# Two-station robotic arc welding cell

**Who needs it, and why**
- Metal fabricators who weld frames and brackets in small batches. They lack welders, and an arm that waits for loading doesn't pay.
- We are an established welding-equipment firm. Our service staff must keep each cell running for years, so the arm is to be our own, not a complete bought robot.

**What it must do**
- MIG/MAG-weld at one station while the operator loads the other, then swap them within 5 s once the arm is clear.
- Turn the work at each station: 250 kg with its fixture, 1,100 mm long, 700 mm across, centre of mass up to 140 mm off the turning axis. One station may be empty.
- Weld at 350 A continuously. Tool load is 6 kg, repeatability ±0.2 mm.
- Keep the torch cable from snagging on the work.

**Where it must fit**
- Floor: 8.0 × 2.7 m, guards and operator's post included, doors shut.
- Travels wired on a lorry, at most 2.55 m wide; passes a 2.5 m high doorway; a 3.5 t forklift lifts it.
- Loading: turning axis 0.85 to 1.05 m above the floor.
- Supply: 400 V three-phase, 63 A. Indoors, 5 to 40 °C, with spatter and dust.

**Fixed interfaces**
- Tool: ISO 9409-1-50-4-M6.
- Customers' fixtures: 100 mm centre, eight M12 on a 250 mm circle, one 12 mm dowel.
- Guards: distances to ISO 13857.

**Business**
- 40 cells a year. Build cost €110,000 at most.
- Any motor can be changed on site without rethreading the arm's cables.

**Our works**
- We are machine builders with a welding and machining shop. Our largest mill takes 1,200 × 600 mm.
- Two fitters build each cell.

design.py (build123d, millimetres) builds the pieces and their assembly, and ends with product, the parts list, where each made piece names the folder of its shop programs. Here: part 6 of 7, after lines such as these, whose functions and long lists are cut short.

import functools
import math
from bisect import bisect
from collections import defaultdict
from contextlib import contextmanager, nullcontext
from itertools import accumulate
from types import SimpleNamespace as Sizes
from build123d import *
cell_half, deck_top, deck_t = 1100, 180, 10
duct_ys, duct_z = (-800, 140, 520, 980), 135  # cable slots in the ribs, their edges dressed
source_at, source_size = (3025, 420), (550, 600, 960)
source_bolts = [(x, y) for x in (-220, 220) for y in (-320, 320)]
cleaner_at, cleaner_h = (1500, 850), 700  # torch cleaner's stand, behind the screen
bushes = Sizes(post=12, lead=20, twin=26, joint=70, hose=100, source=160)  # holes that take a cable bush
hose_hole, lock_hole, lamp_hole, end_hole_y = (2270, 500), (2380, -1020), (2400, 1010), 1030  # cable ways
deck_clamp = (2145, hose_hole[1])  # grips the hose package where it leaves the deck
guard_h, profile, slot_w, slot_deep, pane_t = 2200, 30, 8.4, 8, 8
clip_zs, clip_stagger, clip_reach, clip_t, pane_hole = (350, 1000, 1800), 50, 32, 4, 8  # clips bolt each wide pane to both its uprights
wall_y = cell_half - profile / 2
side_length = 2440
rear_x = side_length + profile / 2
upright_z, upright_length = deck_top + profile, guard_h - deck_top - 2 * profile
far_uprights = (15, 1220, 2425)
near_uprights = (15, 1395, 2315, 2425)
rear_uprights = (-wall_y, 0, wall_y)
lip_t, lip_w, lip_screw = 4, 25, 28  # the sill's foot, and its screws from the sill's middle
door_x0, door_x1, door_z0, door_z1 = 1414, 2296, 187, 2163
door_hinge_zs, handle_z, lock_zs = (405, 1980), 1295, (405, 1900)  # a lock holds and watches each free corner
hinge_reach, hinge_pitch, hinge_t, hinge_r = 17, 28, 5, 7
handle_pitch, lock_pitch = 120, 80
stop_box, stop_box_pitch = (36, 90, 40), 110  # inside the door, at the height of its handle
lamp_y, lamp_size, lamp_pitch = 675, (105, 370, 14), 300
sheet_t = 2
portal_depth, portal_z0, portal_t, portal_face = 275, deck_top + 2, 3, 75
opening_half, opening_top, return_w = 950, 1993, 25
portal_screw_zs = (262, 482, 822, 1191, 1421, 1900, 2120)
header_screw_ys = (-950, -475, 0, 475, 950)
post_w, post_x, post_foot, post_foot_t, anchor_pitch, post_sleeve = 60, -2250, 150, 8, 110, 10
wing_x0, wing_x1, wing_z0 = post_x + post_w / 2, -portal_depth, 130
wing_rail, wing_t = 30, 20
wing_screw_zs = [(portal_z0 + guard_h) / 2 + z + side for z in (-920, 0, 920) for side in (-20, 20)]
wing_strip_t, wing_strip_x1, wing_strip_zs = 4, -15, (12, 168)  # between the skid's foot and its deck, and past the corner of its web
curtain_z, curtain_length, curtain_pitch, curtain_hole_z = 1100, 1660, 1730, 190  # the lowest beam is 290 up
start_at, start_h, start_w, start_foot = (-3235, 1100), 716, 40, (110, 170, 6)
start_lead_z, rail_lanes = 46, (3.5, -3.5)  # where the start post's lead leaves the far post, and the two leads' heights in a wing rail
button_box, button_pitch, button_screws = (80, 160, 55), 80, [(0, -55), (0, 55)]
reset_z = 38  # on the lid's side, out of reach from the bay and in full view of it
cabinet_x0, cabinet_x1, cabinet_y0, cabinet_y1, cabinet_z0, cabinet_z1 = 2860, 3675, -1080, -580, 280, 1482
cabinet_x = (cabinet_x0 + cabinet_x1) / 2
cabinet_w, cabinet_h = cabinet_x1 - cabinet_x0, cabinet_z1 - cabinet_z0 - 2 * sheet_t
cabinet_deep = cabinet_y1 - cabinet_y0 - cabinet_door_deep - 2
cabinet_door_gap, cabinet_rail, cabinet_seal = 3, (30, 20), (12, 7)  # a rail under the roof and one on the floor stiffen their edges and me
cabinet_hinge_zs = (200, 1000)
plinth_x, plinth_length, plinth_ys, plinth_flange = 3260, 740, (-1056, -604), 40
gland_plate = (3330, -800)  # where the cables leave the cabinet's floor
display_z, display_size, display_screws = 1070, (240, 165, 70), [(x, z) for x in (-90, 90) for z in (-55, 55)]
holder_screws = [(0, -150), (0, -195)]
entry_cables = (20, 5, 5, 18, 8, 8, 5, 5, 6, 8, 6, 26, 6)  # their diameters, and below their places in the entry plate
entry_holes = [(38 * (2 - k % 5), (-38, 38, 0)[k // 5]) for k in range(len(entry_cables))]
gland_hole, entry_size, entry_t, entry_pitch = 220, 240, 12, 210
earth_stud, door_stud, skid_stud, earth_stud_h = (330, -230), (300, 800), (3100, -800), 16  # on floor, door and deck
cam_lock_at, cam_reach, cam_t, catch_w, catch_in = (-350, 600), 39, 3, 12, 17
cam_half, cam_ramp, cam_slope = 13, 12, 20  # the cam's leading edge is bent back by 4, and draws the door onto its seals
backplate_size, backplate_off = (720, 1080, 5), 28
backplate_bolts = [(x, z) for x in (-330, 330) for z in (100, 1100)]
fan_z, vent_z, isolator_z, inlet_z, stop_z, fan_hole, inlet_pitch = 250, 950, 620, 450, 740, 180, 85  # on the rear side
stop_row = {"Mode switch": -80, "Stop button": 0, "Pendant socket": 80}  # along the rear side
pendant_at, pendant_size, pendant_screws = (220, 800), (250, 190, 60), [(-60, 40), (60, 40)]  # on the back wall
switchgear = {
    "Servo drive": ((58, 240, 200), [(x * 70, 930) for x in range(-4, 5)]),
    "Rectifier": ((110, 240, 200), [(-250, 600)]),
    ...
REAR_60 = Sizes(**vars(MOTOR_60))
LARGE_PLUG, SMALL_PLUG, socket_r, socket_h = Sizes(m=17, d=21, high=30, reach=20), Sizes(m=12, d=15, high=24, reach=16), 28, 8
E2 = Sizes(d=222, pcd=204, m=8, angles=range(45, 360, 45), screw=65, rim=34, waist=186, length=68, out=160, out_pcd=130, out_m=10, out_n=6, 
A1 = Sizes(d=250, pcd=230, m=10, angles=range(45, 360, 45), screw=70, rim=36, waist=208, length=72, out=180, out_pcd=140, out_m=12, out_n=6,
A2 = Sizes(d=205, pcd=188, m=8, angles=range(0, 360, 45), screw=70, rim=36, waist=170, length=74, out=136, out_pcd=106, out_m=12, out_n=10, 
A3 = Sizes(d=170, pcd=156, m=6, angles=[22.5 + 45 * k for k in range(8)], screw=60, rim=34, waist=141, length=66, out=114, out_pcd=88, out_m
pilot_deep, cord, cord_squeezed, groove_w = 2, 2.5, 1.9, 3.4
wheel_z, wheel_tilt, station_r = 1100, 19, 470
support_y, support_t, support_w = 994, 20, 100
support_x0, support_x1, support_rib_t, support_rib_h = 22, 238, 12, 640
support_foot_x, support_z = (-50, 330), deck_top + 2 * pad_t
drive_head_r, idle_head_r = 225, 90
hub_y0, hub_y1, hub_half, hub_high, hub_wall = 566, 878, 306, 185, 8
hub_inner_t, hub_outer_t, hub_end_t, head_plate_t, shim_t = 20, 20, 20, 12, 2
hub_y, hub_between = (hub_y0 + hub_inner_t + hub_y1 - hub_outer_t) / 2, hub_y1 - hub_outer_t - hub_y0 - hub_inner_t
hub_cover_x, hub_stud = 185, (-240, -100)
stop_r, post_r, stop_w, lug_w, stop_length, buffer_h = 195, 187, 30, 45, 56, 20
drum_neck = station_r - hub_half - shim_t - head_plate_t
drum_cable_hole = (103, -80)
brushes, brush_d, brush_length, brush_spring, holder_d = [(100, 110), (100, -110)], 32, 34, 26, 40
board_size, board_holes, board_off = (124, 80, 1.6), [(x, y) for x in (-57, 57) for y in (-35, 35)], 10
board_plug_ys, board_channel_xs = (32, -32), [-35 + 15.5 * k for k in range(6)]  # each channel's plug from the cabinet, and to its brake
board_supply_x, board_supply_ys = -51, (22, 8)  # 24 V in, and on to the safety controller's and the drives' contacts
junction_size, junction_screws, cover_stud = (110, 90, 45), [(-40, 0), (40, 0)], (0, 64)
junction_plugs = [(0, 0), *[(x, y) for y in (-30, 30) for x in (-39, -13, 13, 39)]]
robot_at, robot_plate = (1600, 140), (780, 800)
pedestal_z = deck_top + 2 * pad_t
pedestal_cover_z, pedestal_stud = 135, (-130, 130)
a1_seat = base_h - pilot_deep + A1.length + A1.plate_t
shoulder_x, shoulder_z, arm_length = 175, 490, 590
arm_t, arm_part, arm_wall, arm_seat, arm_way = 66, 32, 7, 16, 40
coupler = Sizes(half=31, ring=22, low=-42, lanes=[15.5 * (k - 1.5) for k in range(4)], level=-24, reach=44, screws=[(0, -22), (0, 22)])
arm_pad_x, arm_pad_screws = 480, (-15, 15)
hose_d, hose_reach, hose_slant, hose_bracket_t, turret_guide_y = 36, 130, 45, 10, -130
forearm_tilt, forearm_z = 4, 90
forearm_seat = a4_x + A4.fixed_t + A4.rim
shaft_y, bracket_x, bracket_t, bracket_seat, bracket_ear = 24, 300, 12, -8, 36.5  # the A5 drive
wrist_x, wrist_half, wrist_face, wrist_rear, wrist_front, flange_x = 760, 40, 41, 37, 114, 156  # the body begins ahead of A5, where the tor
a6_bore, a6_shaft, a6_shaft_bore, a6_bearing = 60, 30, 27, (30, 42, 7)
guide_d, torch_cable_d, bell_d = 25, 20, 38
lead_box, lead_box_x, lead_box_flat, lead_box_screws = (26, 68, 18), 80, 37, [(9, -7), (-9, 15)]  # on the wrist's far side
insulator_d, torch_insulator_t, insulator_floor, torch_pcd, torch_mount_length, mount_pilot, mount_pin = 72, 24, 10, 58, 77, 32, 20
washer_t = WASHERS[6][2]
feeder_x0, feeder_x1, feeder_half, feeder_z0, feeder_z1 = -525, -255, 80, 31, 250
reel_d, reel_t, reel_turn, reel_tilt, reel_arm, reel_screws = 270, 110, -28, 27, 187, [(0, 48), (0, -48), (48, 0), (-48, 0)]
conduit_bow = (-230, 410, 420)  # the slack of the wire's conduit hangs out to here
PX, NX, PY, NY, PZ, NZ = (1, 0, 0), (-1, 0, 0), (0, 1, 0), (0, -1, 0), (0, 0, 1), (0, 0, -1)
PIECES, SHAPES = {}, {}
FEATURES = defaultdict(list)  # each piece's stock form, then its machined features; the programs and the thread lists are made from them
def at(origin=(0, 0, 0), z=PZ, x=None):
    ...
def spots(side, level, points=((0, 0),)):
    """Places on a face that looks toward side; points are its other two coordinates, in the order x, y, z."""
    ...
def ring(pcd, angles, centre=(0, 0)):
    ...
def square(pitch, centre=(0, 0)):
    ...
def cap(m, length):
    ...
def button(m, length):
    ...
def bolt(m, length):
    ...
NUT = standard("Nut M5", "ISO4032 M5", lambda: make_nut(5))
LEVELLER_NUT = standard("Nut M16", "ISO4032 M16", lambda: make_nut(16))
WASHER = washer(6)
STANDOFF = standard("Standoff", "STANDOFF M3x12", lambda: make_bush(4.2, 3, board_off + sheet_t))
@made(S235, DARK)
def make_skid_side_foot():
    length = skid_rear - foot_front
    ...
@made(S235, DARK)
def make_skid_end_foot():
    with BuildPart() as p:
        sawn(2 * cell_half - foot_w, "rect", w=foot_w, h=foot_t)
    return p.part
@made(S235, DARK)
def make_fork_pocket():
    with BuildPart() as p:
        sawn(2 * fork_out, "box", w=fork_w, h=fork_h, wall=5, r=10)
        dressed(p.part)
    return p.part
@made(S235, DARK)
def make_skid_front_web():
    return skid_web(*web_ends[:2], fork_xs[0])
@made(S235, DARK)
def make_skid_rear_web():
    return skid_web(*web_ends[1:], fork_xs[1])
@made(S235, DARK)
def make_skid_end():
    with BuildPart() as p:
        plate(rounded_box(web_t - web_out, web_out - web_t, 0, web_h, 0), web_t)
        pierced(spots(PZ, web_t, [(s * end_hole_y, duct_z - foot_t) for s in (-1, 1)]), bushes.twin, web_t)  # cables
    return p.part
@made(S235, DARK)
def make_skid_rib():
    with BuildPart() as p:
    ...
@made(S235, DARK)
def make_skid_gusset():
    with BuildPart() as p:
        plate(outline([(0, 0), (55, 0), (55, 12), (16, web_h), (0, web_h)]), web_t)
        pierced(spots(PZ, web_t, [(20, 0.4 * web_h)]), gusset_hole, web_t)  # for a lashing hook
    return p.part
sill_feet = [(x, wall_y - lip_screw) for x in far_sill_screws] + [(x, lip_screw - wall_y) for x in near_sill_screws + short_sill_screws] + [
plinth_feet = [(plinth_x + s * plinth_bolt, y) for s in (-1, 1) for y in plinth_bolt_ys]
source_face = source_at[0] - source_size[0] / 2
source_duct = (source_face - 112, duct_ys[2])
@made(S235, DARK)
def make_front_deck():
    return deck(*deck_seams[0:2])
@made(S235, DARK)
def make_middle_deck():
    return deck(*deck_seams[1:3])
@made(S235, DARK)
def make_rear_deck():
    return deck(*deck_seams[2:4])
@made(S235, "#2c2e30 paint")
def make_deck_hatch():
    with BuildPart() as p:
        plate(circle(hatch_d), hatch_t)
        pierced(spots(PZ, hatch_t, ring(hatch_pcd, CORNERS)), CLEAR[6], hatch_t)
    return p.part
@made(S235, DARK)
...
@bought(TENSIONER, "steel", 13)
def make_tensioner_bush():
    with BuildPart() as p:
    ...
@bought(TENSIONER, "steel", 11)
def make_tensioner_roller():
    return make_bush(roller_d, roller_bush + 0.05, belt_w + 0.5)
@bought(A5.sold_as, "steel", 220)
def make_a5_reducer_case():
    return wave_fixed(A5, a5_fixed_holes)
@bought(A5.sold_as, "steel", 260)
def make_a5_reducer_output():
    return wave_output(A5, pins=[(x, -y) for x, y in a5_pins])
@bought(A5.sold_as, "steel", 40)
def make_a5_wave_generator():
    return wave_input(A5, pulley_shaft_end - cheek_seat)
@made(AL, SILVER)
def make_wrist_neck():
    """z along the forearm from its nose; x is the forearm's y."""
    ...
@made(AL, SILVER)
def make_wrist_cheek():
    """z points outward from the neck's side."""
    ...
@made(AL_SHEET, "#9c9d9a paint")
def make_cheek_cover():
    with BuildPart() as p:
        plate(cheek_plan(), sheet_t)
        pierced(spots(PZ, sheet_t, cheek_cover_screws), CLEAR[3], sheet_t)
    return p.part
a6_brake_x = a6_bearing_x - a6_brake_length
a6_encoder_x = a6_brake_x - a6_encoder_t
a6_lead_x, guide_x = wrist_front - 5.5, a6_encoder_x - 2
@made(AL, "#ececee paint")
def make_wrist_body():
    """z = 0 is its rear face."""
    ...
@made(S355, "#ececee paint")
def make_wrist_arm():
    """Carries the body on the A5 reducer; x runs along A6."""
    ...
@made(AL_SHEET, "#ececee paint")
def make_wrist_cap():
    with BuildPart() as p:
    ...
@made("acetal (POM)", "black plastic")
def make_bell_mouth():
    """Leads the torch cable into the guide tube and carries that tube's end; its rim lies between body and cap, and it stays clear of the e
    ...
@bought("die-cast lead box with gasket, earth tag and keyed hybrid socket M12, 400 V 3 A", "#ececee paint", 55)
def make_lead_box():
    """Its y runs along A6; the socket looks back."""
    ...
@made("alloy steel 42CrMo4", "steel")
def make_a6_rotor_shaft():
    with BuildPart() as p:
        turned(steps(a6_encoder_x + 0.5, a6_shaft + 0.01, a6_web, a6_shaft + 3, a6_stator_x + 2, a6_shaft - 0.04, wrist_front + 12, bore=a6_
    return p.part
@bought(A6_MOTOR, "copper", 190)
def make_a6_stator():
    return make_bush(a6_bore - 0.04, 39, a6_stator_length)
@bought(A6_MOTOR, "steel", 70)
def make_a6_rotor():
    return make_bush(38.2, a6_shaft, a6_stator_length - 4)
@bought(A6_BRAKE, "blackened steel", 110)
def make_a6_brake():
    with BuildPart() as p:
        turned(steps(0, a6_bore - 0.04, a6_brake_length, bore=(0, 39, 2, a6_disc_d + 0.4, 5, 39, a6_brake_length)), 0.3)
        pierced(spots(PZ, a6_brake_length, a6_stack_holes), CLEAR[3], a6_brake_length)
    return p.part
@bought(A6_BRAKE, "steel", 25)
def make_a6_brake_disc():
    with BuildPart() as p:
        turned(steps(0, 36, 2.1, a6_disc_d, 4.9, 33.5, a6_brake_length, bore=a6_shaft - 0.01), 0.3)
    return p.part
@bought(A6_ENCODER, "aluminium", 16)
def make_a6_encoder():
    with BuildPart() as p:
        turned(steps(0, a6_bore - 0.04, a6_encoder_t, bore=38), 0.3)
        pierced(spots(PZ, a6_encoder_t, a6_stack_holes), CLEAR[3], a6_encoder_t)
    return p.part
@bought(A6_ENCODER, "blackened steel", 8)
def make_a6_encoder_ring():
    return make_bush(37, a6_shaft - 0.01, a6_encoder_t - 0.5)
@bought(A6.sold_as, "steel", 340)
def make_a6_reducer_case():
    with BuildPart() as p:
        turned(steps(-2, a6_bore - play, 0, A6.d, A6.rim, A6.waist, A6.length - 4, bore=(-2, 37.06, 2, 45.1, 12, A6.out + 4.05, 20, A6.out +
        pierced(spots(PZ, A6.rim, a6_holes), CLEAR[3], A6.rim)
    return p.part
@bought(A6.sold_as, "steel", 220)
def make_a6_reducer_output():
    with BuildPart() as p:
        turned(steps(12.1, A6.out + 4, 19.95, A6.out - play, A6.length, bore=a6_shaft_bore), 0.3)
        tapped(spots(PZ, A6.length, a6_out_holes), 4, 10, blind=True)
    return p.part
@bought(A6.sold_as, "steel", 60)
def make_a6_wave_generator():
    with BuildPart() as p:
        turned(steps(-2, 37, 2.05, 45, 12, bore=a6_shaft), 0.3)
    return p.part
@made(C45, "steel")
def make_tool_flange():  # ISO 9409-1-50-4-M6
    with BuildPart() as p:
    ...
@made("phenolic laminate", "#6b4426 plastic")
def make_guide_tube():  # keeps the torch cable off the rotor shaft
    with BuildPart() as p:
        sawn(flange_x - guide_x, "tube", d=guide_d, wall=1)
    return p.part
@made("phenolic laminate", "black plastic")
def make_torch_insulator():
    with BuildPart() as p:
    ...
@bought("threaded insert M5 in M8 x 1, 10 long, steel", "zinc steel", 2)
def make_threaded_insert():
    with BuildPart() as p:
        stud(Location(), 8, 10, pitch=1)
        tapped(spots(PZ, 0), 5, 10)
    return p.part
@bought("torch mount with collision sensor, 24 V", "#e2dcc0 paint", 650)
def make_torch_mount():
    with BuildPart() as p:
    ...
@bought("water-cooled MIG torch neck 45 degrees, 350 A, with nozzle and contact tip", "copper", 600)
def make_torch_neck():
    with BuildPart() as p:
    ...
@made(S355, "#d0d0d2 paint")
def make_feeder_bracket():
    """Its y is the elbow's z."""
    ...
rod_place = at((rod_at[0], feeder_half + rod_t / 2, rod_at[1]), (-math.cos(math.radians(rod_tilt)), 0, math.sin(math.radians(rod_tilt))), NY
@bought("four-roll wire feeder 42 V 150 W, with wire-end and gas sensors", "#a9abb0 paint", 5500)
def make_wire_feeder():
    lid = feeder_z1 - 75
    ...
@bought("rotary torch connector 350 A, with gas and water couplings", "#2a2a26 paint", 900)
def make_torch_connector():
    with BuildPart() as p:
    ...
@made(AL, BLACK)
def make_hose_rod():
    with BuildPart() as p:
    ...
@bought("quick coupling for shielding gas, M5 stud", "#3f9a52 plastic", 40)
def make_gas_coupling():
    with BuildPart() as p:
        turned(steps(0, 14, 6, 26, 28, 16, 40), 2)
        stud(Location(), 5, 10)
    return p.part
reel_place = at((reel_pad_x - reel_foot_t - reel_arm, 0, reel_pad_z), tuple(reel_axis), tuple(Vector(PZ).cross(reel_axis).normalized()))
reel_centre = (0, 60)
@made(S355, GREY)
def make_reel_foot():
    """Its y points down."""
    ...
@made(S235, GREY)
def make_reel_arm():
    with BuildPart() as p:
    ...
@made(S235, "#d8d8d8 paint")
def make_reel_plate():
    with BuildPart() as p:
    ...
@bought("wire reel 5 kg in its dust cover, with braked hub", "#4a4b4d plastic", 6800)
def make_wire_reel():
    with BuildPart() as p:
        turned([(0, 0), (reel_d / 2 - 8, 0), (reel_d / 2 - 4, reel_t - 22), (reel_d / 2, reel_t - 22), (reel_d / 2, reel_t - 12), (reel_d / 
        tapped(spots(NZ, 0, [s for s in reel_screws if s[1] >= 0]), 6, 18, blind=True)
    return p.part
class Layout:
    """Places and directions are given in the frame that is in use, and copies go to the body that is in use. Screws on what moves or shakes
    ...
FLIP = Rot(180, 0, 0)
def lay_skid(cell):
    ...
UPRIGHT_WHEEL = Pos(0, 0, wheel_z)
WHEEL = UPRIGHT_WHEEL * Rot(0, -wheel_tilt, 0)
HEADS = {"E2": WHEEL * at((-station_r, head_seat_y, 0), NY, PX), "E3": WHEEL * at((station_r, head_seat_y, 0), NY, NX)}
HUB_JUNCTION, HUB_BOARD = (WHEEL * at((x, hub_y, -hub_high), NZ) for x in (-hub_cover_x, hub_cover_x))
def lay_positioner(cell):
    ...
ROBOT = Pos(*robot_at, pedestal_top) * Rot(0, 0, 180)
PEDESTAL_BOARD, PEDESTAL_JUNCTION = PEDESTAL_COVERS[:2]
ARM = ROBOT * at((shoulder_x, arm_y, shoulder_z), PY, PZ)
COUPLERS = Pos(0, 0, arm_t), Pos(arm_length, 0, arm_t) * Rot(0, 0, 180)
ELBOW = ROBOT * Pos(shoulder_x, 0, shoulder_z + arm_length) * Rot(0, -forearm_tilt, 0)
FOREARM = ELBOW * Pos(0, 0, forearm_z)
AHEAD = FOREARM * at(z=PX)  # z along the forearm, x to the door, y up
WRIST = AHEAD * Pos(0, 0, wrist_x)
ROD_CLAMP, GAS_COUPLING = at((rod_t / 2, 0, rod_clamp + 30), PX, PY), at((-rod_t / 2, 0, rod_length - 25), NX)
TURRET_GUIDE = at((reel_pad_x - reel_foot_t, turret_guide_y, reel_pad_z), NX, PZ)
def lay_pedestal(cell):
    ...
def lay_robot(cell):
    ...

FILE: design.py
def lay_services(cell):
    cell.use(Pos(*source_at, deck_top), "cell")
    cell.put("Welding source")
    cell.screws(bolt(10, 16), spots(PZ, 5, source_bolts))
    cell.use(Pos(*cleaner_at, deck_top))
    with cell.group("cleaner stand", PZ, 40):
        foot = cell.put("Post foot")
        post = cell.put("Cleaner post", Pos(0, 0, post_foot_t), weld=foot)
        cell.put("Post foot", Pos(0, 0, post_foot_t + cleaner_h), weld=post)
    cell.screws(bolt(10, 20), spots(PZ, post_foot_t, square(anchor_pitch)))
    cell.put("Torch cleaner", Pos(0, 0, 2 * post_foot_t + cleaner_h))
    cell.screws(bolt(10, 25), spots(NZ, post_foot_t + cleaner_h, square(anchor_pitch)))


CABINET = Pos(cabinet_x, cabinet_y1, cabinet_z0 + sheet_t)
CABINET_HINGE = CABINET * Pos(cabinet_half + hinge_r, cabinet_hinge_y)
CABINET_DOOR, CAM_LOCK_PLACE = CABINET * Pos(0, -cabinet_total, cabinet_door_gap), spots(NY, 0, [cam_lock_at])[0]
BACK_PLATE = CABINET * at((0, -sheet_t - backplate_off, 0), NY)


def lay_hinges(cell, axis, zs, door, screw, nuts=False):
    frame = cell.frame
    for z in zs:
        cell.use(axis * Pos(0, 0, z))
        cell.unit([("Hinge fixed leaf", Location(), "cell"), ("Hinge moving leaf", Location(), door)], NY, 20)
        for way, body in ((-1, "cell"), (1, door)):
            holes = [(way * hinge_reach, dz) for dz in pair(0, hinge_pitch)]
            cell.screws(screw, spots(NY, hinge_r - hinge_t, holes), body)
            if nuts:
                cell.put(NUT, spots(PY, hinge_r + sheet_t, holes), PY, 10, body)
    cell.use(frame)


def lay_cabinet(cell):
    cell.use(Location(), "cell")
    x0, z = plinth_x - plinth_length / 2, deck_top + plinth_h / 2
    with cell.group("plinth", PZ, 40):
        sides = cell.put("Plinth side", [at((x0 + plinth_length, plinth_ys[0], z), NX, PZ), at((x0, plinth_ys[1], z), PX, PZ)])
        for x, come in ((x0 - 5, NX), (x0 + plinth_length, PX)):
            cell.put("Plinth end", at((x, 0, deck_top), PX), come, weld=sides)
        for k, side in enumerate(sides):
            cell.rivet_nuts(8, spots(PZ, cabinet_z0, cabinet_feet[k::2]), side)
    cell.screws(bolt(8, 16), spots(PZ, deck_top + 5, plinth_feet), aside=lambda p: (0, math.copysign(50, sum(plinth_ys) / 2 - p.Y), 0))
    cell.use(CABINET)
    with cell.group("cabinet", PZ, 40):
        shell = cell.put("Cabinet shell")
        floor = cell.put("Cabinet floor", Pos(0, 0, -sheet_t), NZ, weld=shell)
        cell.put("Earth stud", Pos(*earth_stud), weld=floor)
        roof = cell.put("Cabinet roof", Pos(0, 0, cabinet_h), weld=shell)
        rail_zs = pair(cabinet_h / 2, cabinet_h - cabinet_rail[1])
        for z, sheet in zip(rail_zs, (floor, roof)):
            cell.put("Cabinet rail", at((-cabinet_rail_half, -cabinet_deep - cabinet_rail[0] / 2, z), PX), NY, weld=shell + sheet)
        cell.steps.append({"put": [cell.stand("Entry plate", Pos(*entry_at))], "path": [[0, 0, cabinet_rail[1] + 5], [0, -cabinet_total, 0]]})
        cell.screws(button(5, 12), spots(NZ, -sheet_t, square(entry_pitch, entry_at)))
    cell.screws(bolt(8, 16), spots(PZ, 0, [(x - cabinet_x, y - cabinet_y1) for x, y in cabinet_feet]), more=cabinet_rail[1] + 8, aside=lambda p: (0, -cabinet_total, 0))
    holder = at((pendant_at[0], 0, pendant_at[1]), PY, NX)
    pocket = cell.put("Pendant holder", holder, PY, 20)
    cell.screws(button(5, 10), spots(NY, -sheet_t, holder_bolts))
    cell.put("Teach pendant", holder * Pos(0, 0, 11), travel=100, rests=pocket)
    cell.put("Plate spacer", spots(NY, -sheet_t, backplate_bolts), NY, 30)
    cell.use(BACK_PLATE)
    cell.put("Back plate", travel=480)
    cell.screws(button(5, 35), spots(NZ, -backplate_off - sheet_t, backplate_bolts))
    for name, (size, places) in switchgear.items():
        cell.put(name, spots(PZ, backplate_size[2], places), travel=480)
        cell.screws(button(5, 8), spots(PZ, backplate_size[2] + 3, [(x, y + dy) for x, y in places for _, dy in gear_screws(size)]))
    cell.use(CABINET)
    for name, z in (("Filter fan", fan_z), ("Outlet filter", vent_z), ("Isolator", isolator_z), ("Mains inlet", inlet_z)):
        cell.put(name, at((cabinet_half, cabinet_side_y, z), PX), PX, 80)
    cell.screws(button(5, 12), spots(NX, cabinet_half - sheet_t, fan_screws + isolator_screws), more=80)
    for name, y in stop_row.items():
        cell.put(name, at((cabinet_half, cabinet_side_y + y, stop_z), PX), PX, 40)
        cell.screws("Back nut", spots(NX, cabinet_half - sheet_t, [(cabinet_side_y + y, stop_z)]))
    cell.put("Door catch", [Pos(s * (cabinet_rail_half - catch_w / 2), -cabinet_deep) for s in (-1, 1)], NY, glue=shell)
    cell.use(CABINET_DOOR, "cabinet door")
    with cell.group("cabinet door", NY, 80, last=(14, 0, 0)):  # it is hung open and then locked
        door = cell.put("Cabinet door")
        cell.put("Earth stud", spots(PY, sheet_t, [door_stud]), PY, weld=door)
        cell.put("Door seal", [Pos(0, sheet_t, z - cabinet_door_gap) for z in rail_zs], PY, glue=door)
        cell.bush(bushes.twin, spots(PY, sheet_t, [(0, display_z)]), door[0])
        cell.unit([("Cam lock case", CAM_LOCK_PLACE, "cabinet door"), ("Cam lock spindle", CAM_LOCK_PLACE, "cabinet lock")], NY)
        cell.screws("Back nut", spots(PY, sheet_t, [cam_lock_at]))
        cell.put("Lock cam", CAM_LOCK_PLACE * at((cam_half, 0, cam_z), NX, PY), PY, 20, "cabinet lock")
        cell.put(WASHER, CAM_LOCK_PLACE * at((0, 0, cam_z - cam_t), NZ), PY, 20, "cabinet lock")
        cell.screws(button(6, 12), [CAM_LOCK_PLACE * at((0, 0, cam_z - cam_t - washer_t), NZ)], "cabinet lock")
        panel = at((0, 0, display_z), NY)
        display = cell.put("Display", panel, NY)
        cell.put("Display screen", panel * Pos(0, 0, display_size[2] - 3), NY, glue=display)
        cell.put("Display holder", panel, NY)
        cell.screws(button(5, 12), spots(PY, sheet_t, [(x, display_z + z) for x, z in display_screws + holder_screws]))
    lay_hinges(cell, CABINET_HINGE * Rot(0, 0, -90) * Rot(180, 0, 0), [-z for z in cabinet_hinge_zs], "cabinet door", button(5, 12), nuts=True)


DOOR_HINGE = Pos(door_x0 - 2, -cell_half - hinge_r)


def lay_frame(cell, name, sills, uprights, panes, rail, z0, length, come=PZ, back=1):
    """A wall along x; uprights and panes are (name, x), and back is the way along y to the side that has the clips."""
    with cell.group(name, come, 60):
        feet = [cell.put(sill, place)[0] for sill, place in sills]
        for piece, x in uprights:
            cell.put(piece, Pos(x, 0, z0) * Rot(0, 0, 90 - 90 * back))
        cell.screws(button(8, 50), spots(NZ, z0 - profile, [(x, 0) for _, x in uprights]))
        for k, (piece, x) in enumerate(panes):
            cell.put(piece, at((x, back * pane_t / 2, z0), (0, -back, 0), (back, 0, 0)), travel=length + 20, rests=[feet[min(k, len(feet) - 1)]])
        cell.put(rail[0], at((rail[1], 0, z0 + length + half_profile), PX, PZ))
        inner = [(x, 0) for _, x in uprights] if name == "door" else [(x, 0) for _, x in uprights[1:-1]]
        cell.screws(button(8, 50), spots(PZ, z0 + length + profile, inner))
        spans = [(a, b) for (_, a), (_, b) in zip(uprights, uprights[1:]) if any(a < x < b and piece != "Narrow pane" for piece, x in panes)]
        clips = [at((x, back * half_profile, z0 + z), (0, back, 0), (side, 0, 0)) for span in spans for x, side in zip(span, (1, -1)) for z in clip_holes(back * side)]
        cell.put("Pane clip", clips, (0, back, 0), 20)
        cell.screws(button(5, 14), [clip * Pos(0, 0, clip_t) for clip in clips])
        cell.washed(button(6, 20), WASHER, washer_t, [clip * at((clip_reach, 0, -half_profile - pane_t / 2), NZ) for clip in clips])


def lay_booth(cell):
    sill_z = deck_top + half_profile
    between = lambda xs, k: (xs[k] + xs[k + 1]) / 2
    cell.use(Pos(0, wall_y), "cell")
    lay_frame(cell, "far wall", [("Far sill", at((0, 0, sill_z), PX, PZ))], list(zip(("Front upright", "Upright", "Upright"), far_uprights)), [("Far pane", between(far_uprights, k)) for k in (0, 1)], ("Far rail", 0), upright_z, upright_length)
    cell.use(Pos(0, -wall_y))
    lay_frame(cell, "near wall", [("Near sill", at((near_sill_x, 0, sill_z), NX, PZ)), ("Short sill", at((side_length, 0, sill_z), NX, PZ))], list(zip(("Front upright", "Hinge upright", "Lock upright", "Upright"), near_uprights)),
              [("Near pane", between(near_uprights, 0)), ("Narrow pane", between(near_uprights, 2))], ("Near rail", 0), upright_z, upright_length)
    cell.use(Pos(rear_x, 0) * Rot(0, 0, 90))
    lay_frame(cell, "rear wall", [("Rear sill", at((-cell_half, 0, sill_z), PX, PZ))], [("Upright", y) for y in rear_uprights], [("Rear pane", between(rear_uprights, k)) for k in (0, 1)], ("Rear rail", -cell_half), upright_z, upright_length, back=-1)
    cell.use(Location())
    cell.screws(button(8, 12), spots(PZ, deck_top + lip_t, sill_feet))
    cell.put("Front rail", at((half_profile, profile - cell_half, guard_h - half_profile), PY, PZ))
    links = [Pos(side_length, s * wall_y, guard_h) for s in (1, -1)] + [Pos(half_profile, s * (cell_half - profile), guard_h) * Rot(0, 0, 90) for s in (1, -1)]
    cell.put("Corner link", links, travel=20)
    cell.screws(button(8, 50), spots(PZ, guard_h + sheet_t, [(x, s * wall_y) for s in (1, -1) for x in (far_uprights[0], far_uprights[-1], rear_x)]))
    cell.screws(button(8, 30), spots(PZ, guard_h + sheet_t, [(half_profile, s * (wall_y - profile)) for s in (1, -1)]))
    cell.put("Lamp", Pos(rear_x, lamp_y, guard_h), travel=20)
    cell.screws(button(5, 35), spots(PZ, guard_h + lamp_size[2], [(rear_x, y) for y in pair(lamp_y, lamp_pitch)]))
    inside = profile - cell_half
    cell.put("Guard lock", [at((near_uprights[2], inside, z), PY, NX) for z in lock_zs], PY, 20)
    cell.screws(button(5, 16), spots(PY, inside + 8, [(near_uprights[2], z) for z in lock_screw_zs]), more=100)
    box = at((near_uprights[2], inside, handle_z), PY)
    cell.put("Stop box", box, PY, 20)
    cell.screws(button(5, 14), spots(PY, inside + 4, [(near_uprights[2], z) for z in pair(handle_z, stop_box_pitch)]))
    cell.screws("Stop button", [box * Pos(0, 0, stop_box[2])])
    cell.use(Pos(0, -wall_y), "door")
    stiles = (door_x0 + half_profile, door_x1 - half_profile)
    lay_frame(cell, "door", [("Door rail", at((door_x0, 0, door_z0 + half_profile), PX, PZ))], list(zip(("Hinge stile", "Lock stile"), stiles)), [("Door pane", between(stiles, 0))], ("Door rail", door_x0), stile_z, stile_length, NY)
    lay_hinges(cell, DOOR_HINGE, door_hinge_zs, "door", button(5, 16))
    cell.put("Door handle", at((stiles[1], -half_profile, handle_z), NY), NY, 20)
    cell.screws(cap(5, 20), spots(NY, -half_profile - 10, [(stiles[1], z) for z in pair(handle_z, handle_pitch)]))
    cell.put("Lock armature", [at((stiles[1], half_profile, z), PY) for z in lock_zs], NX, 60)
    cell.screws(button(5, 16), spots(PY, half_profile + 8, [(stiles[1], z) for z in lock_screw_zs]), more=100)


def lay_front(cell):
    cell.use(Location(), "cell")
    cell.put("Portal header", at((-sheet_t, header_half, opening_top), NY), NX, 40)
    cell.screws(button(5, 12), spots(NX, -sheet_t, [(y, guard_h - half_profile) for y in header_screw_ys]))
    for s in (1, -1):
        turned_over = lambda z0, z1: Pos(0, 0, z0) if s > 0 else Pos(0, 0, z1) * FLIP
        cell.use(Pos(0, s * wall_y))
        cell.put("Portal side", turned_over(portal_z0, guard_h), NX, 40)
        cell.put("Portal jamb", Pos(-portal_t - sheet_t, 0) * turned_over(jamb_z0, opening_top), NX, 40)
        cell.put("Far filler" if s > 0 else "Near filler", at((-portal_t - sheet_t, -s * wall_y, 0), PX), NX, idle_head_r + 10)
        cell.screws(button(5, 20), [at((-portal_t - (sheet_t if z in jamb_screw_zs or z < filler_tops[s] else 0), 0, z), NX) for z in portal_screw_zs])
        with cell.group(f"{'far' if s > 0 else 'near'} wing", NX, 60):
            low = cell.put("Wing rail", at((wing_x0, 0, wing_z0 + wing_rail / 2), PX))
            stiles = cell.put("Wing stile", [Pos(wing_x1 - wing_t / 2, 0, wing_stile_z), Pos(wing_x0 + wing_t / 2, 0, wing_stile_z) * Rot(0, 0, 180)], weld=low)
            high = cell.put("Wing rail", at((wing_x0, 0, guard_h - wing_rail / 2), PX), weld=stiles)
            cell.put("Wing mesh", at(((wing_x0 + wing_x1) / 2, 0, wing_stile_z + wing_stile_length / 2), NY), NY, 30, weld=low + high + stiles)
            cell.put("Wing strip", at((0, s * wing_t / 2 + (wing_strip_t if s > 0 else 0), 0), NY), (0, s, 0), 20, weld=low)
            for stile, side, x in zip(stiles, (PX, NX), (wing_x1, wing_x0)):
                cell.rivet_nuts(6, spots(side, x, [(0, z) for z in wing_screw_zs]), stile)
            cell.inserts("Rail plug", [spots(side, x, [(0, wing_z0 + wing_rail / 2)])[0] for side, x in ((PX, wing_x1), (NX, wing_x0))], "press", low[0])
        cell.screws(button(6, 16), spots(PX, wing_x1 + portal_t, [(0, z) for z in wing_screw_zs]))
        cell.use(Pos(post_x, s * wall_y))
        inward, face, curtain_screws = (0, -s, 0), -s * post_w / 2, [(0, z) for z in pair(curtain_z, curtain_pitch)]
        with cell.group(f"{'far' if s > 0 else 'near'} post", NX, 60):
            foot = cell.put("Post foot")
            post = cell.put("Far post" if s > 0 else "Near post", Pos(0, 0, post_foot_t), weld=foot)
            cell.put("Post cap", Pos(0, 0, guard_h - 3), weld=post)
            cell.rivet_nuts(5, spots(inward, face, curtain_screws), post[0])
            cell.bush(bushes.post, spots(inward, face, [(0, curtain_hole_z)]), post[0])
            if s > 0:
                cell.bush(bushes.post, spots(NX, -post_w / 2, [(0, start_lead_z)]), post[0])
        cell.put("Post sleeve", spots(PX, -post_w / 2, [(0, z) for z in wing_screw_zs]), NX, post_w)
        cell.washed(cap(6, 75), WASHER, washer_t, spots(NX, -post_w / 2, [(0, z) for z in wing_screw_zs]))
        cell.put("Light curtain", at((0, face, curtain_z), inward, PX), inward, 20)
        cell.screws(button(5, 16), spots(inward, face - 5 * s, curtain_screws))
    cell.use(Pos(*start_at))
    with cell.group("start post", PZ, 60):
        foot = cell.put("Start foot")
        post = cell.put("Start post", Pos(0, 0, start_foot[2]), weld=foot)
        cell.put("Start head", Pos(0, 0, start_h - 4), weld=post)
        cell.bush(bushes.post, spots(PX, start_w / 2, [(0, start_lead_z)]), post[0])
        cell.put("Button box", Pos(0, 0, start_h))
        cell.screws(button(5, 14), spots(NZ, start_h - 4, button_screws))
        for name, y in zip(("Stop button", "Start button"), pair(0, button_pitch)):
            cell.screws(name, [Pos(0, y, start_h + button_box[2])])
        cell.screws("Reset button", spots(PX, button_box[0] / 2, [(0, start_h + reset_z)]))


def lay_out():
    cell = Layout()
    for lay in (lay_skid, lay_positioner, lay_pedestal, lay_robot, lay_services, lay_cabinet, lay_booth, lay_front):
        lay(cell)
    return cell


# ================================================================ joints and drives
def point(place, x=0, y=0, z=0):
    return [round(v, 3) for v in (place * Pos(x, y, z)).position]


def heading(place, direction=PZ):
    return [round(v, 6) for v in (place * Pos(direction)).position - place.position]


def hinge(name, on, moves, place, way=PZ, **more):
    return {"name": name, "type": "hinge", "on": on, "moves": moves, "at": point(place), "axis": heading(place, way), **more}

def threads(name):
    SHAPES[name]()
    return [{"male": f.kind == "stud", "d": f.m, "pitch": f.pitch, "from": point(s), "to": point(s, z=-f.depth)} for f in FEATURES[name] if f.kind in ("tap", "stud") for s in f.places]


def piece_entry(name):
    entry = PIECES[name]
    return {**entry, "threads": threads(name)} if "grams" in entry and threads(name) else entry


EARTH = "#7fae2a rubber"


def run(body, frame, *points):
    return [(body, (frame * Pos(p)).position) for p in points]


def fixed(*points):
    return run("cell", Location(), *points)


def cable(d, *runs, finish="black rubber", radius=0):
    """Straight runs between corners that are rounded to a little over three diameters."""
    corners = [corner for part in runs for corner in part]
    legs = [b - a for (_, a), (_, b) in zip(corners, corners[1:])]
    mark = lambda body, place, leg: [body, [round(v, 2) for v in place], [round(v, 4) for v in leg.normalized()]]
    through = [mark(*corners[0], legs[0])]
    needs = [0, *(max((radius or 3.3 * d) * math.tan(math.radians(a.get_angle(b)) / 2), 2 * (a.get_angle(b) > 0.1)) for a, b in zip(legs, legs[1:])), 0]
    shares = [min(1, 0.98 * leg.length / max(a + b, 1)) for leg, a, b in zip(legs, needs, needs[1:])]
    for k, ((body, place), a, b) in enumerate(zip(corners[1:], legs, legs[1:])):
        back = needs[k + 1] * min(shares[k:k + 2])
        through += [mark(body, place - a.normalized() * back, a), mark(body, place + b.normalized() * back, b)] if back > 0.5 else [mark(body, place, a)]
    return {"d": d, "finish": finish, "through": through + [mark(*corners[-1], legs[-1])]}


def terminal(name, dx=0, out=290, k=0, dy=0):
    """From a unit on the back plate out to where its lead turns."""
    (_, h, deep), places = switchgear[name]
    x, y = places[k][0] + dx, places[k][1] + 13 - h / 2 + dy
    return run("cell", BACK_PLATE, (x, y, backplate_size[2] + deep + 10), (x, y, out))


SIGNALS, POWER = 0, 1
# The terminal row of each cable of the entry plate, and its place along that row
entry_terminals = [(POWER, 28), (SIGNALS, 132), (SIGNALS, 118), (POWER, 56), (SIGNALS, 102), (SIGNALS, 84), (SIGNALS, 68), (SIGNALS, 54), (SIGNALS, 40), (SIGNALS, 24), (SIGNALS, 8), (POWER, -4), (POWER, 134)]


def cabinet_leads():
    link = lambda d, a, b, **more: cable(d, a, b[::-1], **more)
    side = lambda x, z, dy=0, out=55: run("cell", CABINET, (cabinet_half - x, cabinet_side_y + dy, z), (cabinet_half - x - out, cabinet_side_y + dy, z))
    row = lambda k, dx, out: terminal("Terminal block", dx, out, k)
    safety = lambda dx, out, dy=-4: terminal("Safety controller", dx, out, dy=dy)
    drive = lambda k, dx, out, dy=-4: terminal("Servo drive", dx, out, k, dy)
    weld = lambda k, dx, out, dy=-3: terminal("Weld contactor", dx, out, k, dy)
    floor_stud = run("cell", CABINET, (*earth_stud, 70), (*earth_stud, earth_stud_h))
    # The door's earth lead hangs down beside the hinges, and its bight on the floor gives it 200 to spare with the door wide open
    (door_x, door_z), (floor_x, floor_y) = door_stud, earth_stud
    door_earth = (run("cabinet door", CABINET_DOOR, (door_x, sheet_t + earth_stud_h, door_z), (door_x, 60, door_z))
                  + run("cell", CABINET, (door_x, 60 - cabinet_total, 40), (floor_x, floor_y - 110, 40), (floor_x, floor_y - 60, 130), (floor_x, floor_y, 130)))
    display = run("cabinet door", CABINET_DOOR, (0, -12, display_z), (0, 40, display_z), (300, 40, display_z - 100)) + run("cell", CABINET, (330, 130 - cabinet_total, 760))
    drives = range(len(switchgear["Servo drive"][1]))
    socket, hang = stop_row["Pendant socket"], 11 + pendant_size[2] / 2
    return [
        link(22, side(40, inlet_z, 0, 90), side(55, isolator_z - 4, 0, 75)),
        *[cable(14, side(55, isolator_z + 8, dy, 150), run("cell", CABINET, (cabinet_half - 205, 2 * dy - 370, 420)), terminal(name, dx, 340 - 2 * dy)[::-1]) for name, dx, dy in (("Mains filter", -20, -7), ("Circuit breaker", -11, 7))],
        link(14, terminal("Circuit breaker", 11, 190), weld(0, -14, 190)),  # the welding source, through three poles of each contactor
        link(10, weld(0, 14, 170), weld(1, -14, 170)),
        link(14, weld(1, 14, 190), row(POWER, 80, 190)),
        link(4, terminal("Power supply", 7, 215, dy=5), weld(0, -3, 215, 6)),  # the torch cleaner, through the fourth
        link(4, weld(0, 3, 200, 6), weld(1, -3, 200, 6)),
        link(4, weld(1, 3, 205, 6), row(SIGNALS, -108, 205)),
        *[link(5, safety(9 * k - 64, 225), weld(k, 22, 225, 6)) for k in (0, 1)],  # coil and mirror contact of each
        link(12, terminal("Mains filter", 20, 200), terminal("Contactor", -9, 200, dy=-3)),
        link(8, terminal("Contactor", 9, 170, dy=-3), terminal("Contactor", 9, 170, 1, -3)),
        link(12, terminal("Contactor", -9, k=1, dy=-3), terminal("Rectifier", -30)),
        link(8, terminal("Rectifier", 30, 260), terminal("Braking resistor", 0, 260)),
        link(8, terminal("Mains filter", 0, 310), terminal("Power supply", 28, 310)),
        link(6, terminal("Power supply", -30, 180), safety(45, 180)),
        link(6, terminal("Power supply", -20, 200), terminal("Motion controller", 75, 200)),
        link(5, terminal("Power supply", 14, 180), side(60, fan_z)),
        link(6, terminal("Power supply", 0, 170), row(SIGNALS, -12, 170)),
        link(5, safety(-44, 170), terminal("Motion controller", 60, 170)),
        *[link(5, safety(-34 + 9 * k, 240), terminal("Contactor", 0, 240, k, 6)) for k in (0, 1)],  # coil and mirror contact of each
        link(8, safety(-12, 170), row(SIGNALS, -36, 170)),  # guards, and the start post's stop and reset
        link(8, safety(0, 185), row(SIGNALS, -60, 185)),  # a supply for each brake
        *[link(5, side(30, stop_z, y), safety(14 + 9 * k, 200 + 8 * k)) for k, y in enumerate(stop_row.values())],
        link(5, side(30, stop_z + 6, socket), terminal("Motion controller", 40, 230)),
        link(8, terminal("Motion controller", -20, 175), row(SIGNALS, -84, 175)),  # welding source and torch cleaner
        link(8, terminal("Rectifier", 0, 270), drive(0, -17, 270)),
        link(4, terminal("Power supply", -10, 245), drive(0, -19, 245, 5)),
        link(4, terminal("Motion controller", -60, 250), drive(0, -5, 250, 5)),
        *[link(d, drive(k, leaves, out, dy), drive(k + 1, enters, out, dy)) for d, enters, leaves, dy, out in ((8, -17, -7, -4, 245), (4, -19, -12, 5, 232), (4, -5, 2, 5, 240)) for k in drives[:-1]],  # DC link, 24 V, field bus
        link(4, drive(drives[-1], 2, 240, 5), safety(60, 240)),  # the field bus goes on to the safety controller, with each axis's safe position
        *[link(4, safety(10 * k - 40, 255 + 5 * k, 5), drive(k, 19, 255 + 5 * k, 5)) for k in drives],  # safe stop
        *[link(9, drive(k, 12, 300 + 10 * k), row(POWER, 13 * k - 136, 300 + 10 * k)) for k in drives],  # motor, encoder and brake output
        cable(8, display, terminal("Motion controller", 20, 400)[::-1]),
        cable(7, run("cell", CABINET, (pendant_at[0], hang, pendant_at[1]), (pendant_at[0], hang, 250), (cabinet_half + 90, hang, 250), (cabinet_half + 90, cabinet_side_y + socket, stop_z), (cabinet_half + 55, cabinet_side_y + socket, stop_z))),
        cable(6, row(POWER, 100, 150), run("cell", CABINET, (*earth_stud, 150)), floor_stud[1:], finish=EARTH),
        cable(8, side(40, inlet_z, -20), row(POWER, 117, 215)[::-1], finish=EARTH),
        cable(5, door_earth, floor_stud[1:], finish=EARTH),
        cable(entry_cables[12], into_floor(12, cabinet_z0 - 45), fixed((*skid_stud, cabinet_z0 - 45), (*skid_stud, deck_top + earth_stud_h)), finish=EARTH),
    ]


def into_floor(k, z):
    """The k-th cable from its terminals through its grommet in the entry plate, down to z."""
    x, y = gland_plate[0] + entry_holes[k][0], gland_plate[1] + entry_holes[k][1]
    row, dx = entry_terminals[k]
    return terminal("Terminal block", dx, cabinet_y1 - sheet_t - backplate_off - y, row) + fixed((x, y, cabinet_z0 + 80), (x, y, z))


def under_deck(k, y, x):
    """From there across to the ribs' slots at y, and along them to x."""
    down = into_floor(k, duct_z)
    below = down[-1][1]
    return down + fixed(*([(below.X, y, duct_z)] if abs(y - below.Y) > 80 else []), (x, y, duct_z))


def junction(place, body, k, out=70, aside=0):
    """From the k-th plug of a junction out to where its lead turns."""
    x, y = junction_plugs[k][0] + aside, junction_plugs[k][1]
    return run(body, place, (x, y, -junction_size[2]), (x, y, -junction_size[2] - out))


def cover_earth(place, body, stud):
    """From a junction's cover to the earth stud of the housing that it closes."""
    return cable(4, run(body, place, (*cover_stud, -earth_stud_h), (*cover_stud, -70)), stud, finish=EARTH)


def board_leads(box, board, body, out, over, brakes):
    """A pair from a junction's last plug to each plug of the board: the supply, each brake's own feed and command, and its coil."""
    plugs = [(board_supply_x + 2, y, 10) for y in board_supply_ys] + [(x + 1.25, y, 7) for x in board_channel_xs[:brakes] for y in board_plug_ys]
    return [cable(3, junction(box, body, 8, out, 0.6 * (k - len(plugs) / 2)), run(body, board, (x, -y, -over), (x, -y, -board_off - board_size[2] - high))) for k, (x, y, high) in enumerate(plugs)]


def into_plug(body, place, motor, out):
    """From so far out to the outlet of a motor's plug."""
    s = motor.plug
    return run(body, place * motor.socket, *[(x, 0, s.high - s.d / 2) for x in (out, s.reach)])


def arm_leads():
    """Through the hollow A1, along the A2 motor and back through its sleeve to the shoulder's coupler, up the lower arm to the elbow's, through A3's sleeve and back along its motor.
    Each is a screened hybrid lead with power, earth, brake and encoder; the thin ones end in plugs of 15, which pass a sleeve beside the other three leads. Each has slack to lift its coupler out."""
    thick, thin = 11, 9
    bore = ring(29, (180, 120, 0, 60, 240, 300))
    rise = lambda k: junction(PEDESTAL_JUNCTION, "cell", k + 1, 110) + run("cell", ROBOT, (*bore[k], -60), (*bore[k], 120)) + run("turret", ROBOT, (*bore[k], a1_seat + 10))
    in_sleeve, in_coupler = (dict(enumerate(ring(d, 4), 2)) for d in (15, coupler.ring))
    by_a2, by_a3 = dict(enumerate(ring(117, (219, 175, 251, 205)), 2)), {3: 245, 4: 126, 5: 195}
    turns = {2: 390, 3: 335, 4: 350, 5: 355}  # where each leaves the A1 axis
    behind_a2, behind_a3 = {2: 44, 3: 29, 4: 34, 5: 16}, {2: 50, 3: 42, 4: 41, 5: 38}  # how far behind a hollow motor it turns
    shoulder, elbow = ROBOT * a2_place, ELBOW * a3_place
    lead = lambda *runs: cable(thin, *runs, radius=3 * thin)

    def from_coupler(k, place):
        return run("lower arm", ARM * place, (*in_coupler[k], coupler.low), (*in_coupler[k], coupler.low - 6), (*in_sleeve[k], -arm_t))

    def to_shoulder(k):
        back = -A2.motor.length - behind_a2[k]
        return rise(k) + run("turret", ROBOT, (*bore[k], turns[k])) + run("turret", shoulder, (*by_a2[k], -55), (*by_a2[k], back), (*in_sleeve[k], back)) + from_coupler(k, COUPLERS[0])[::-1]

    def from_elbow(k, end=None):
        back = -A3.motor.length - behind_a3[k]
        out = from_coupler(k, COUPLERS[1]) + run("elbow", elbow, (*in_sleeve[k], back))
        if k not in by_a3:
            return out + into_plug("elbow", elbow, A3.motor, A3.motor.socket.position.Z - back)
        wide, close = (ring(d, [by_a3[k]])[0] for d in (165, 95))
        return out + run("elbow", elbow, (*wide, back), (*close, 12 - A3.motor.length), (*close, end))

    def to_forearm(k, z):
        return from_elbow(k, -97) + run("elbow", FOREARM, (-38, -30, 1.3 * z), (-10, 2, 1.25 * z), (60, 2, z)) + run("forearm", FOREARM, (forearm_seat + 12, 2, z))

    stud = run("cell", Pos(*robot_at, pedestal_z), (*pedestal_stud, 60), (*pedestal_stud, earth_stud_h))
    socket = -lead_box_flat - lead_box[2] / 2
    return [
        cable(thick, rise(0), into_plug("turret", ROBOT * a1_place * Pos(A1.offset, 0), A1.motor, socket_r + A1.motor.side / 2 + 7)),
        cable(thick, rise(1), run("turret", ROBOT, (*bore[1], 400)), run("turret", shoulder, (*a2_lead_at, -55)), into_plug("turret", shoulder, A2.motor, math.hypot(socket_r, a2_lead_at[1]))),
        *[lead(to_shoulder(k)) for k in in_sleeve],
        *[lead(run("lower arm", ARM, *[(x, y, arm_t + coupler.level) for x in (coupler.reach, arm_length - coupler.reach)])) for y in coupler.lanes],
        lead(from_elbow(2)),
        lead(from_elbow(3, -100), into_plug("elbow", AHEAD * Pos(*a4_motor_at, a4_plate_x), REAR_60, 60)),
        lead(to_forearm(4, 11.5), run("forearm", FOREARM, (bracket_x - 90, -16, 35), (bracket_x - 50, -16, 35), (bracket_x - 50, shaft_y - 10, 35))),
        lead(to_forearm(5, -11.5), run("forearm", FOREARM, (225, -30, -16), (330, -30, -16), (560, -17, 0), (680, -17, 0)), run("wrist", WRIST, (socket, 0, -5), (socket, 0, lead_box_x - lead_box[1] / 2 - 12))),
        *[cable(3, run("wrist", WRIST, (socket - 6, 0, z), (-a6_bore / 2, 0, z))) for z in (a6_encoder_x + 2, a6_brake_x + 7)],
        cable(4, run("wrist", WRIST, (socket - 6, 0, a6_lead_x), (2 - a6_bore / 2, 0, a6_lead_x))),
        *board_leads(PEDESTAL_JUNCTION, PEDESTAL_BOARD, "cell", 50, 110, 6),
        cable(4, junction(PEDESTAL_JUNCTION, "cell", 7, 40), stud, finish=EARTH),
        cover_earth(PEDESTAL_JUNCTION, "cell", stud),
    ]


def wheel_leads():
    duct_y, outer_y, (hole_y, hole_z) = support_y + 31, support_y + 62, drum_cable_hole
    stud = run("wheel", WHEEL, *[(hub_stud[0], hub_y1 - hub_outer_t - off, hub_stud[1]) for off in (70, earth_stud_h)])

    def into_hub(x, u, v):
        return fixed((x, duct_y, support_z + support_rib_h + 20), (u + 20, outer_y, wheel_z - 170), (u, outer_y, wheel_z + v), (u, support_y - 90, wheel_z + v)) + run("wheel", UPRIGHT_WHEEL, (u, hub_y1 - 20, v))

    def to_source(k, x):
        y, to = duct_y - 18 * k - 18, source_duct[1] + 25 + 20 * k
        return fixed((x, duct_y, duct_z), (x + 150, y, duct_z), (source_duct[0], y, duct_z), (source_duct[0], to, duct_z), (source_duct[0], to, 290), (source_face, to, 290))

    leads = [cable(entry_cables[0], under_deck(0, duct_y + 5, 300), fixed((110, duct_y, duct_z)), into_hub(110, 0, -12), run("wheel", WHEEL, (-10, hub_y, -10), (-hub_cover_x, hub_y, -10)), junction(HUB_JUNCTION, "wheel", 0)[:1]),
             cable(10, junction(HUB_JUNCTION, "wheel", 1, 40), run("wheel", WHEEL, (29, hub_y1 - pilot_deep - 50, -100), (29, hub_y1 - pilot_deep - 50, -21))),
             cable(6, junction(HUB_JUNCTION, "wheel", 4, 30), stud, finish=EARTH), cover_earth(HUB_JUNCTION, "wheel", stud),
             *board_leads(HUB_JUNCTION, HUB_BOARD, "wheel", 25, 70, 3)]
    for k, (label, side) in enumerate((("E2", -1), ("E3", 1))):
        head = HEADS[label]
        leads.append(cable(9, junction(HUB_JUNCTION, "wheel", 2 + k, 45), run("wheel", head, (260, hole_y - 14, hole_z), (40, hole_y - 14, hole_z), (-35, 50, -50), (-35, 0, -50), (E2.offset - 54, 0, -50))))
        x, u = 140 + 22 * k, 12 * side
        first, second = brushes
        leads.append(cable(12, run("wheel", head, (*second, brush_z), (*second, hole_z), (116, -55, hole_z), (116, first[1] - 15, hole_z), (drum_neck + 10, first[1], hole_z)), finish="#8a4a22 rubber"))
        leads.append(cable(16, run("wheel", head, (*first, brush_z), (*first, hole_z), (station_r + 20 * side - 50, first[1], hole_z)), run("wheel", UPRIGHT_WHEEL, (u, hub_y + 10, 12)), into_hub(x, u, 12)[::-1], to_source(k, x), finish="#8a4a22 rubber"))
        switch = run("cell", WHEEL, (side * stop_r, support_y + 35, 0), (side * stop_r, outer_y, 0))
        leads.append(cable(entry_cables[1 + k], under_deck(1 + k, duct_y - 60 - 8 * k, 300), fixed((84 + 7 * k, duct_y, duct_z), (84 + 7 * k, duct_y, support_z + support_rib_h + 20)), switch[::-1]))
    return leads


def welding_leads():
    """The hose package is gripped on the deck and at the feeder, and slides in the guides on turret and lower arm.
    Its bight behind the pedestal holds 1150 of slack for A1, A2 and A3, and draws the hose back by its weight. The torch cable has a bow in the elbow for A5, and the wire's conduit one beside the turret for A2 and A3."""
    clamp = ARM * Pos(arm_pad_x, 0, arm_t) * arm_clamp * Pos(0, 0, clamp_h / 2)
    rod, coupling = ELBOW * rod_place * ROD_CLAMP * Pos(0, 0, clamp_h / 2), ELBOW * rod_place * GAS_COUPLING
    guide = ROBOT * TURRET_GUIDE * Pos(0, 0, clamp_h / 2)
    up = math.copysign(1, Plane(rod).x_dir.Z)
    drop, (hole, lane), lying, bight = source_duct[0] - 5, hose_hole, deck_top + clamp_h / 2, (deck_clamp[0] - 135, 960)
    hose = (fixed((source_face, lane, 380), (drop, lane, 380), (drop, lane, duct_z), (hole + 42, lane, duct_z), (hole - 28, lane, lying), (bight[0], lane, lying), (*bight, lying), (bight[0] + 290, bight[1], lying), (bight[0] + 290, 640, 330))
            + run("turret", guide, (-160, 0, 0), (210, 0, 0)) + run("lower arm", ARM, (190, -115, 50)) + run("lower arm", clamp, (-85, 0, 0), (70, 0, 0)) + run("elbow", rod, (-up * 155, 0, 0), (up * 20, 0, 0)))
    sleeved = "#8b8d90 rubber"
    conduit = cable(hose_d, hose, finish=sleeved, radius=3 * hose_d)
    core = cable(22, hose[-1:], run("elbow", rod, (up * 90, 0, 0)), run("elbow", ELBOW, (feeder_x0, 45, 155)), finish=sleeved)
    torch = (run("elbow", FOREARM, (feeder_x1 + 95, 0, 0), (-115, 0, 0), (-45, -26, 0), (25, -6, 0)) + run("forearm", FOREARM, (forearm_seat + 8, -6, 0), (212, -19, 0), (340, -19, 0), (560, -2, 0), (665, -2, 0))
             + run("wrist", WRIST, (0, 0, -10), (0, 0, flange_x + torch_insulator_t + torch_mount_length - 24)))
    return [
        conduit,
        {**core, "through": conduit["through"] + core["through"][1:]},
        cable(6, run("elbow", rod, (up * 20, 0, 11), (up * 55, 0, 11)), run("elbow", coupling, (up * 55, 0, 17), (up * 13, 0, 17)), finish=sleeved),
        cable(6, run("elbow", coupling, (0, 13, 17), (0, 150, 17)), run("elbow", ELBOW, (feeder_x0 + 45, feeder_half + 30, 110), (feeder_x0 + 45, feeder_half, 110)), finish=sleeved),
        cable(7, run("turret", ROBOT * reel_place * Pos(*reel_centre), (0, reel_d / 2 - 4, 70), (0, reel_d / 2 + 190, 70)), run("turret", ROBOT, conduit_bow), run("lower arm", clamp, (-90, 0, 45), (60, 0, 45)), run("elbow", ELBOW, (feeder_x0 - 150, 0, -160), (feeder_x0 - 150, 0, forearm_z), (feeder_x0, 0, forearm_z)), finish=sleeved, radius=90),
        cable(torch_cable_d, torch),
        *[cable(entry_cables[k], under_deck(k, y, source_duct[0] + 30), fixed((source_duct[0] + 30, y, 270), (source_face, y, 270))) for k, y in ((3, source_duct[1] - 45), (4, source_duct[1] + 10))],
        cable(entry_cables[5], under_deck(5, duct_ys[3] - 45, cleaner_at[0]), fixed((*cleaner_at, duct_z), (*cleaner_at, deck_top + 2 * post_foot_t + cleaner_h))),
    ]


def guard_leads():
    def to_post(k, s, y, lane):
        z = wing_z0 + wing_rail / 2 + lane
        return under_deck(k, y, 200) + fixed((40, s * end_hole_y, duct_z + lane), (-120, s * end_hole_y, duct_z + lane), (-220, s * wall_y, z), (post_x, s * wall_y, z))

    def to_curtain(k, s, y):
        beside = s * (wall_y - post_w / 2 - 20)
        return to_post(k, s, y, rail_lanes[0]) + fixed((post_x, s * wall_y, curtain_hole_z), (post_x, beside, curtain_hole_z), (post_x, beside, curtain_z - curtain_length / 2))

    (lock_x, lock_y), (lamp_x, lamp_foot) = lock_hole, lamp_hole
    by_door = (near_uprights[2], profile + 20 - cell_half)
    stop, start = [(start_at[0], y, start_h + 32) for y in pair(start_at[1], button_pitch - 22)]
    return [
        cable(entry_cables[6], to_curtain(6, 1, duct_ys[3] - 30)), cable(entry_cables[7], to_curtain(7, -1, duct_ys[0])),
        cable(entry_cables[8], to_post(8, 1, duct_ys[3] - 55, rail_lanes[1]), fixed((post_x, wall_y, start_lead_z), (post_x - 80, wall_y, start_lead_z), (post_x - 150, start_at[1], 3.5), (start_at[0] + 150, start_at[1], 3.5),
                                                                                    (start_at[0] + 70, start_at[1], start_lead_z), (start_at[0] - 11, start_at[1], start_lead_z), (*start_at, start_h + 17), stop), finish="#dcdcdc rubber"),
        cable(3, fixed(stop, start)),
        cable(3, fixed(stop, (start_at[0] + button_box[0] / 2 - 30, start_at[1], start_h + reset_z))),
        cable(entry_cables[9], under_deck(9, duct_ys[0] - 30, lock_x), fixed((lock_x, lock_y, duct_z), (lock_x, lock_y, 230), (*by_door, 320), (*by_door, lock_zs[0] - 28)), finish="#dcdcdc rubber"),
        *[cable(6, fixed((*by_door, z + way * 28), (*by_door, handle_z - way * stop_box[1] / 2)), finish="#dcdcdc rubber") for z, way in zip(lock_zs, (1, -1))],
        cable(entry_cables[10], under_deck(10, lamp_foot, lamp_x), fixed((lamp_x, lamp_foot, 300), (rear_x - 22, wall_y - 25, 400), (rear_x - 22, wall_y - 25, guard_h - 40), (rear_x - 22, lamp_y + 120, guard_h - 40), (rear_x - 22, lamp_y + 120, guard_h)), finish="#dcdcdc rubber"),
    ]


def all_cables():
    harness = cable(entry_cables[11], under_deck(11, robot_at[1], robot_at[0]), fixed((*robot_at, pedestal_z + pedestal_cover_z)), junction(PEDESTAL_JUNCTION, "cell", 0)[:1])
    return [harness, *cabinet_leads(), *arm_leads(), *wheel_leads(), *welding_leads(), *guard_leads()]


if __name__ == "__main__":
    cell = lay_out()
    assembly = Compound(children=[
        *cell.copies("Skid side foot"),  # Skid side foot
        *cell.copies("Skid end foot"),  # Skid end foot
        *cell.copies("Fork pocket"),  # Fork pocket
        *cell.copies("Skid front web"),  # Skid front web
        *cell.copies("Skid rear web"),  # Skid rear web
        *cell.copies("Skid end"),  # Skid end
        *cell.copies("Skid rib"),  # Skid rib
        *cell.copies("Skid gusset"),  # Skid gusset
        *cell.copies("Front deck"),  # Front deck
        *cell.copies("Middle deck"),  # Middle deck
        *cell.copies("Rear deck"),  # Rear deck
        *cell.copies("Support pad"),  # Support pad
        *cell.copies("Kerb"),  # Kerb
        *cell.copies("Robot plate"),  # Robot plate
        *cell.copies("Earth stud"),  # Earth stud
        *cell.copies("Nut M16"),  # Nut M16
        *cell.copies("Leveller"),  # Leveller
        *cell.copies("Cable bush 26"),  # Cable bush 26
        *cell.copies("Cable bush 20"),  # Cable bush 20
        *cell.copies("Cable bush 100"),  # Cable bush 100
        *cell.copies("Cable bush 160"),  # Cable bush 160
        *cell.copies("Deck hatch"),  # Deck hatch
        *cell.copies("Button screw M6x12"),  # Button screw M6x12
        *cell.copies("Hose clamp"),  # Hose clamp
        *cell.copies("Button screw M6x60"),  # Button screw M6x60
        *cell.copies("Hub outer plate"),  # Hub outer plate
        *cell.copies("Hub wall"),  # Hub wall
        *cell.copies("Hub end"),  # Hub end
        *cell.copies("Hub inner plate"),  # Hub inner plate
        *cell.copies("Stop lug"),  # Stop lug
        *cell.copies("Dowel 8x30"),  # Dowel 8x30
        *cell.copies("Beam"),  # Beam
        *cell.copies("Beam flange"),  # Beam flange
        *cell.copies("Beam end"),  # Beam end
        *cell.copies("Cap screw M16x40"),  # Cap screw M16x40
        *cell.copies("Idler arm"),  # Idler arm
        *cell.copies("Idler cap"),  # Idler cap
        *cell.copies("Axle"),  # Axle
        *cell.copies("Idler flange"),  # Idler flange
        *cell.copies("Heavy washer M12"),  # Heavy washer M12
        *cell.copies("Cap screw M12x30"),  # Cap screw M12x30
        *cell.copies("Dowel 8x24"),  # Dowel 8x24
        *cell.copies("Exchange motor flange"),  # Exchange motor flange
        *cell.copies("O-ring 38"),  # O-ring 38
        *cell.copies("Motor 130"),  # Motor 130
        *cell.copies("Motor 130 shaft"),  # Motor 130 shaft
        *cell.copies("Cap screw M8x20"),  # Cap screw M8x20
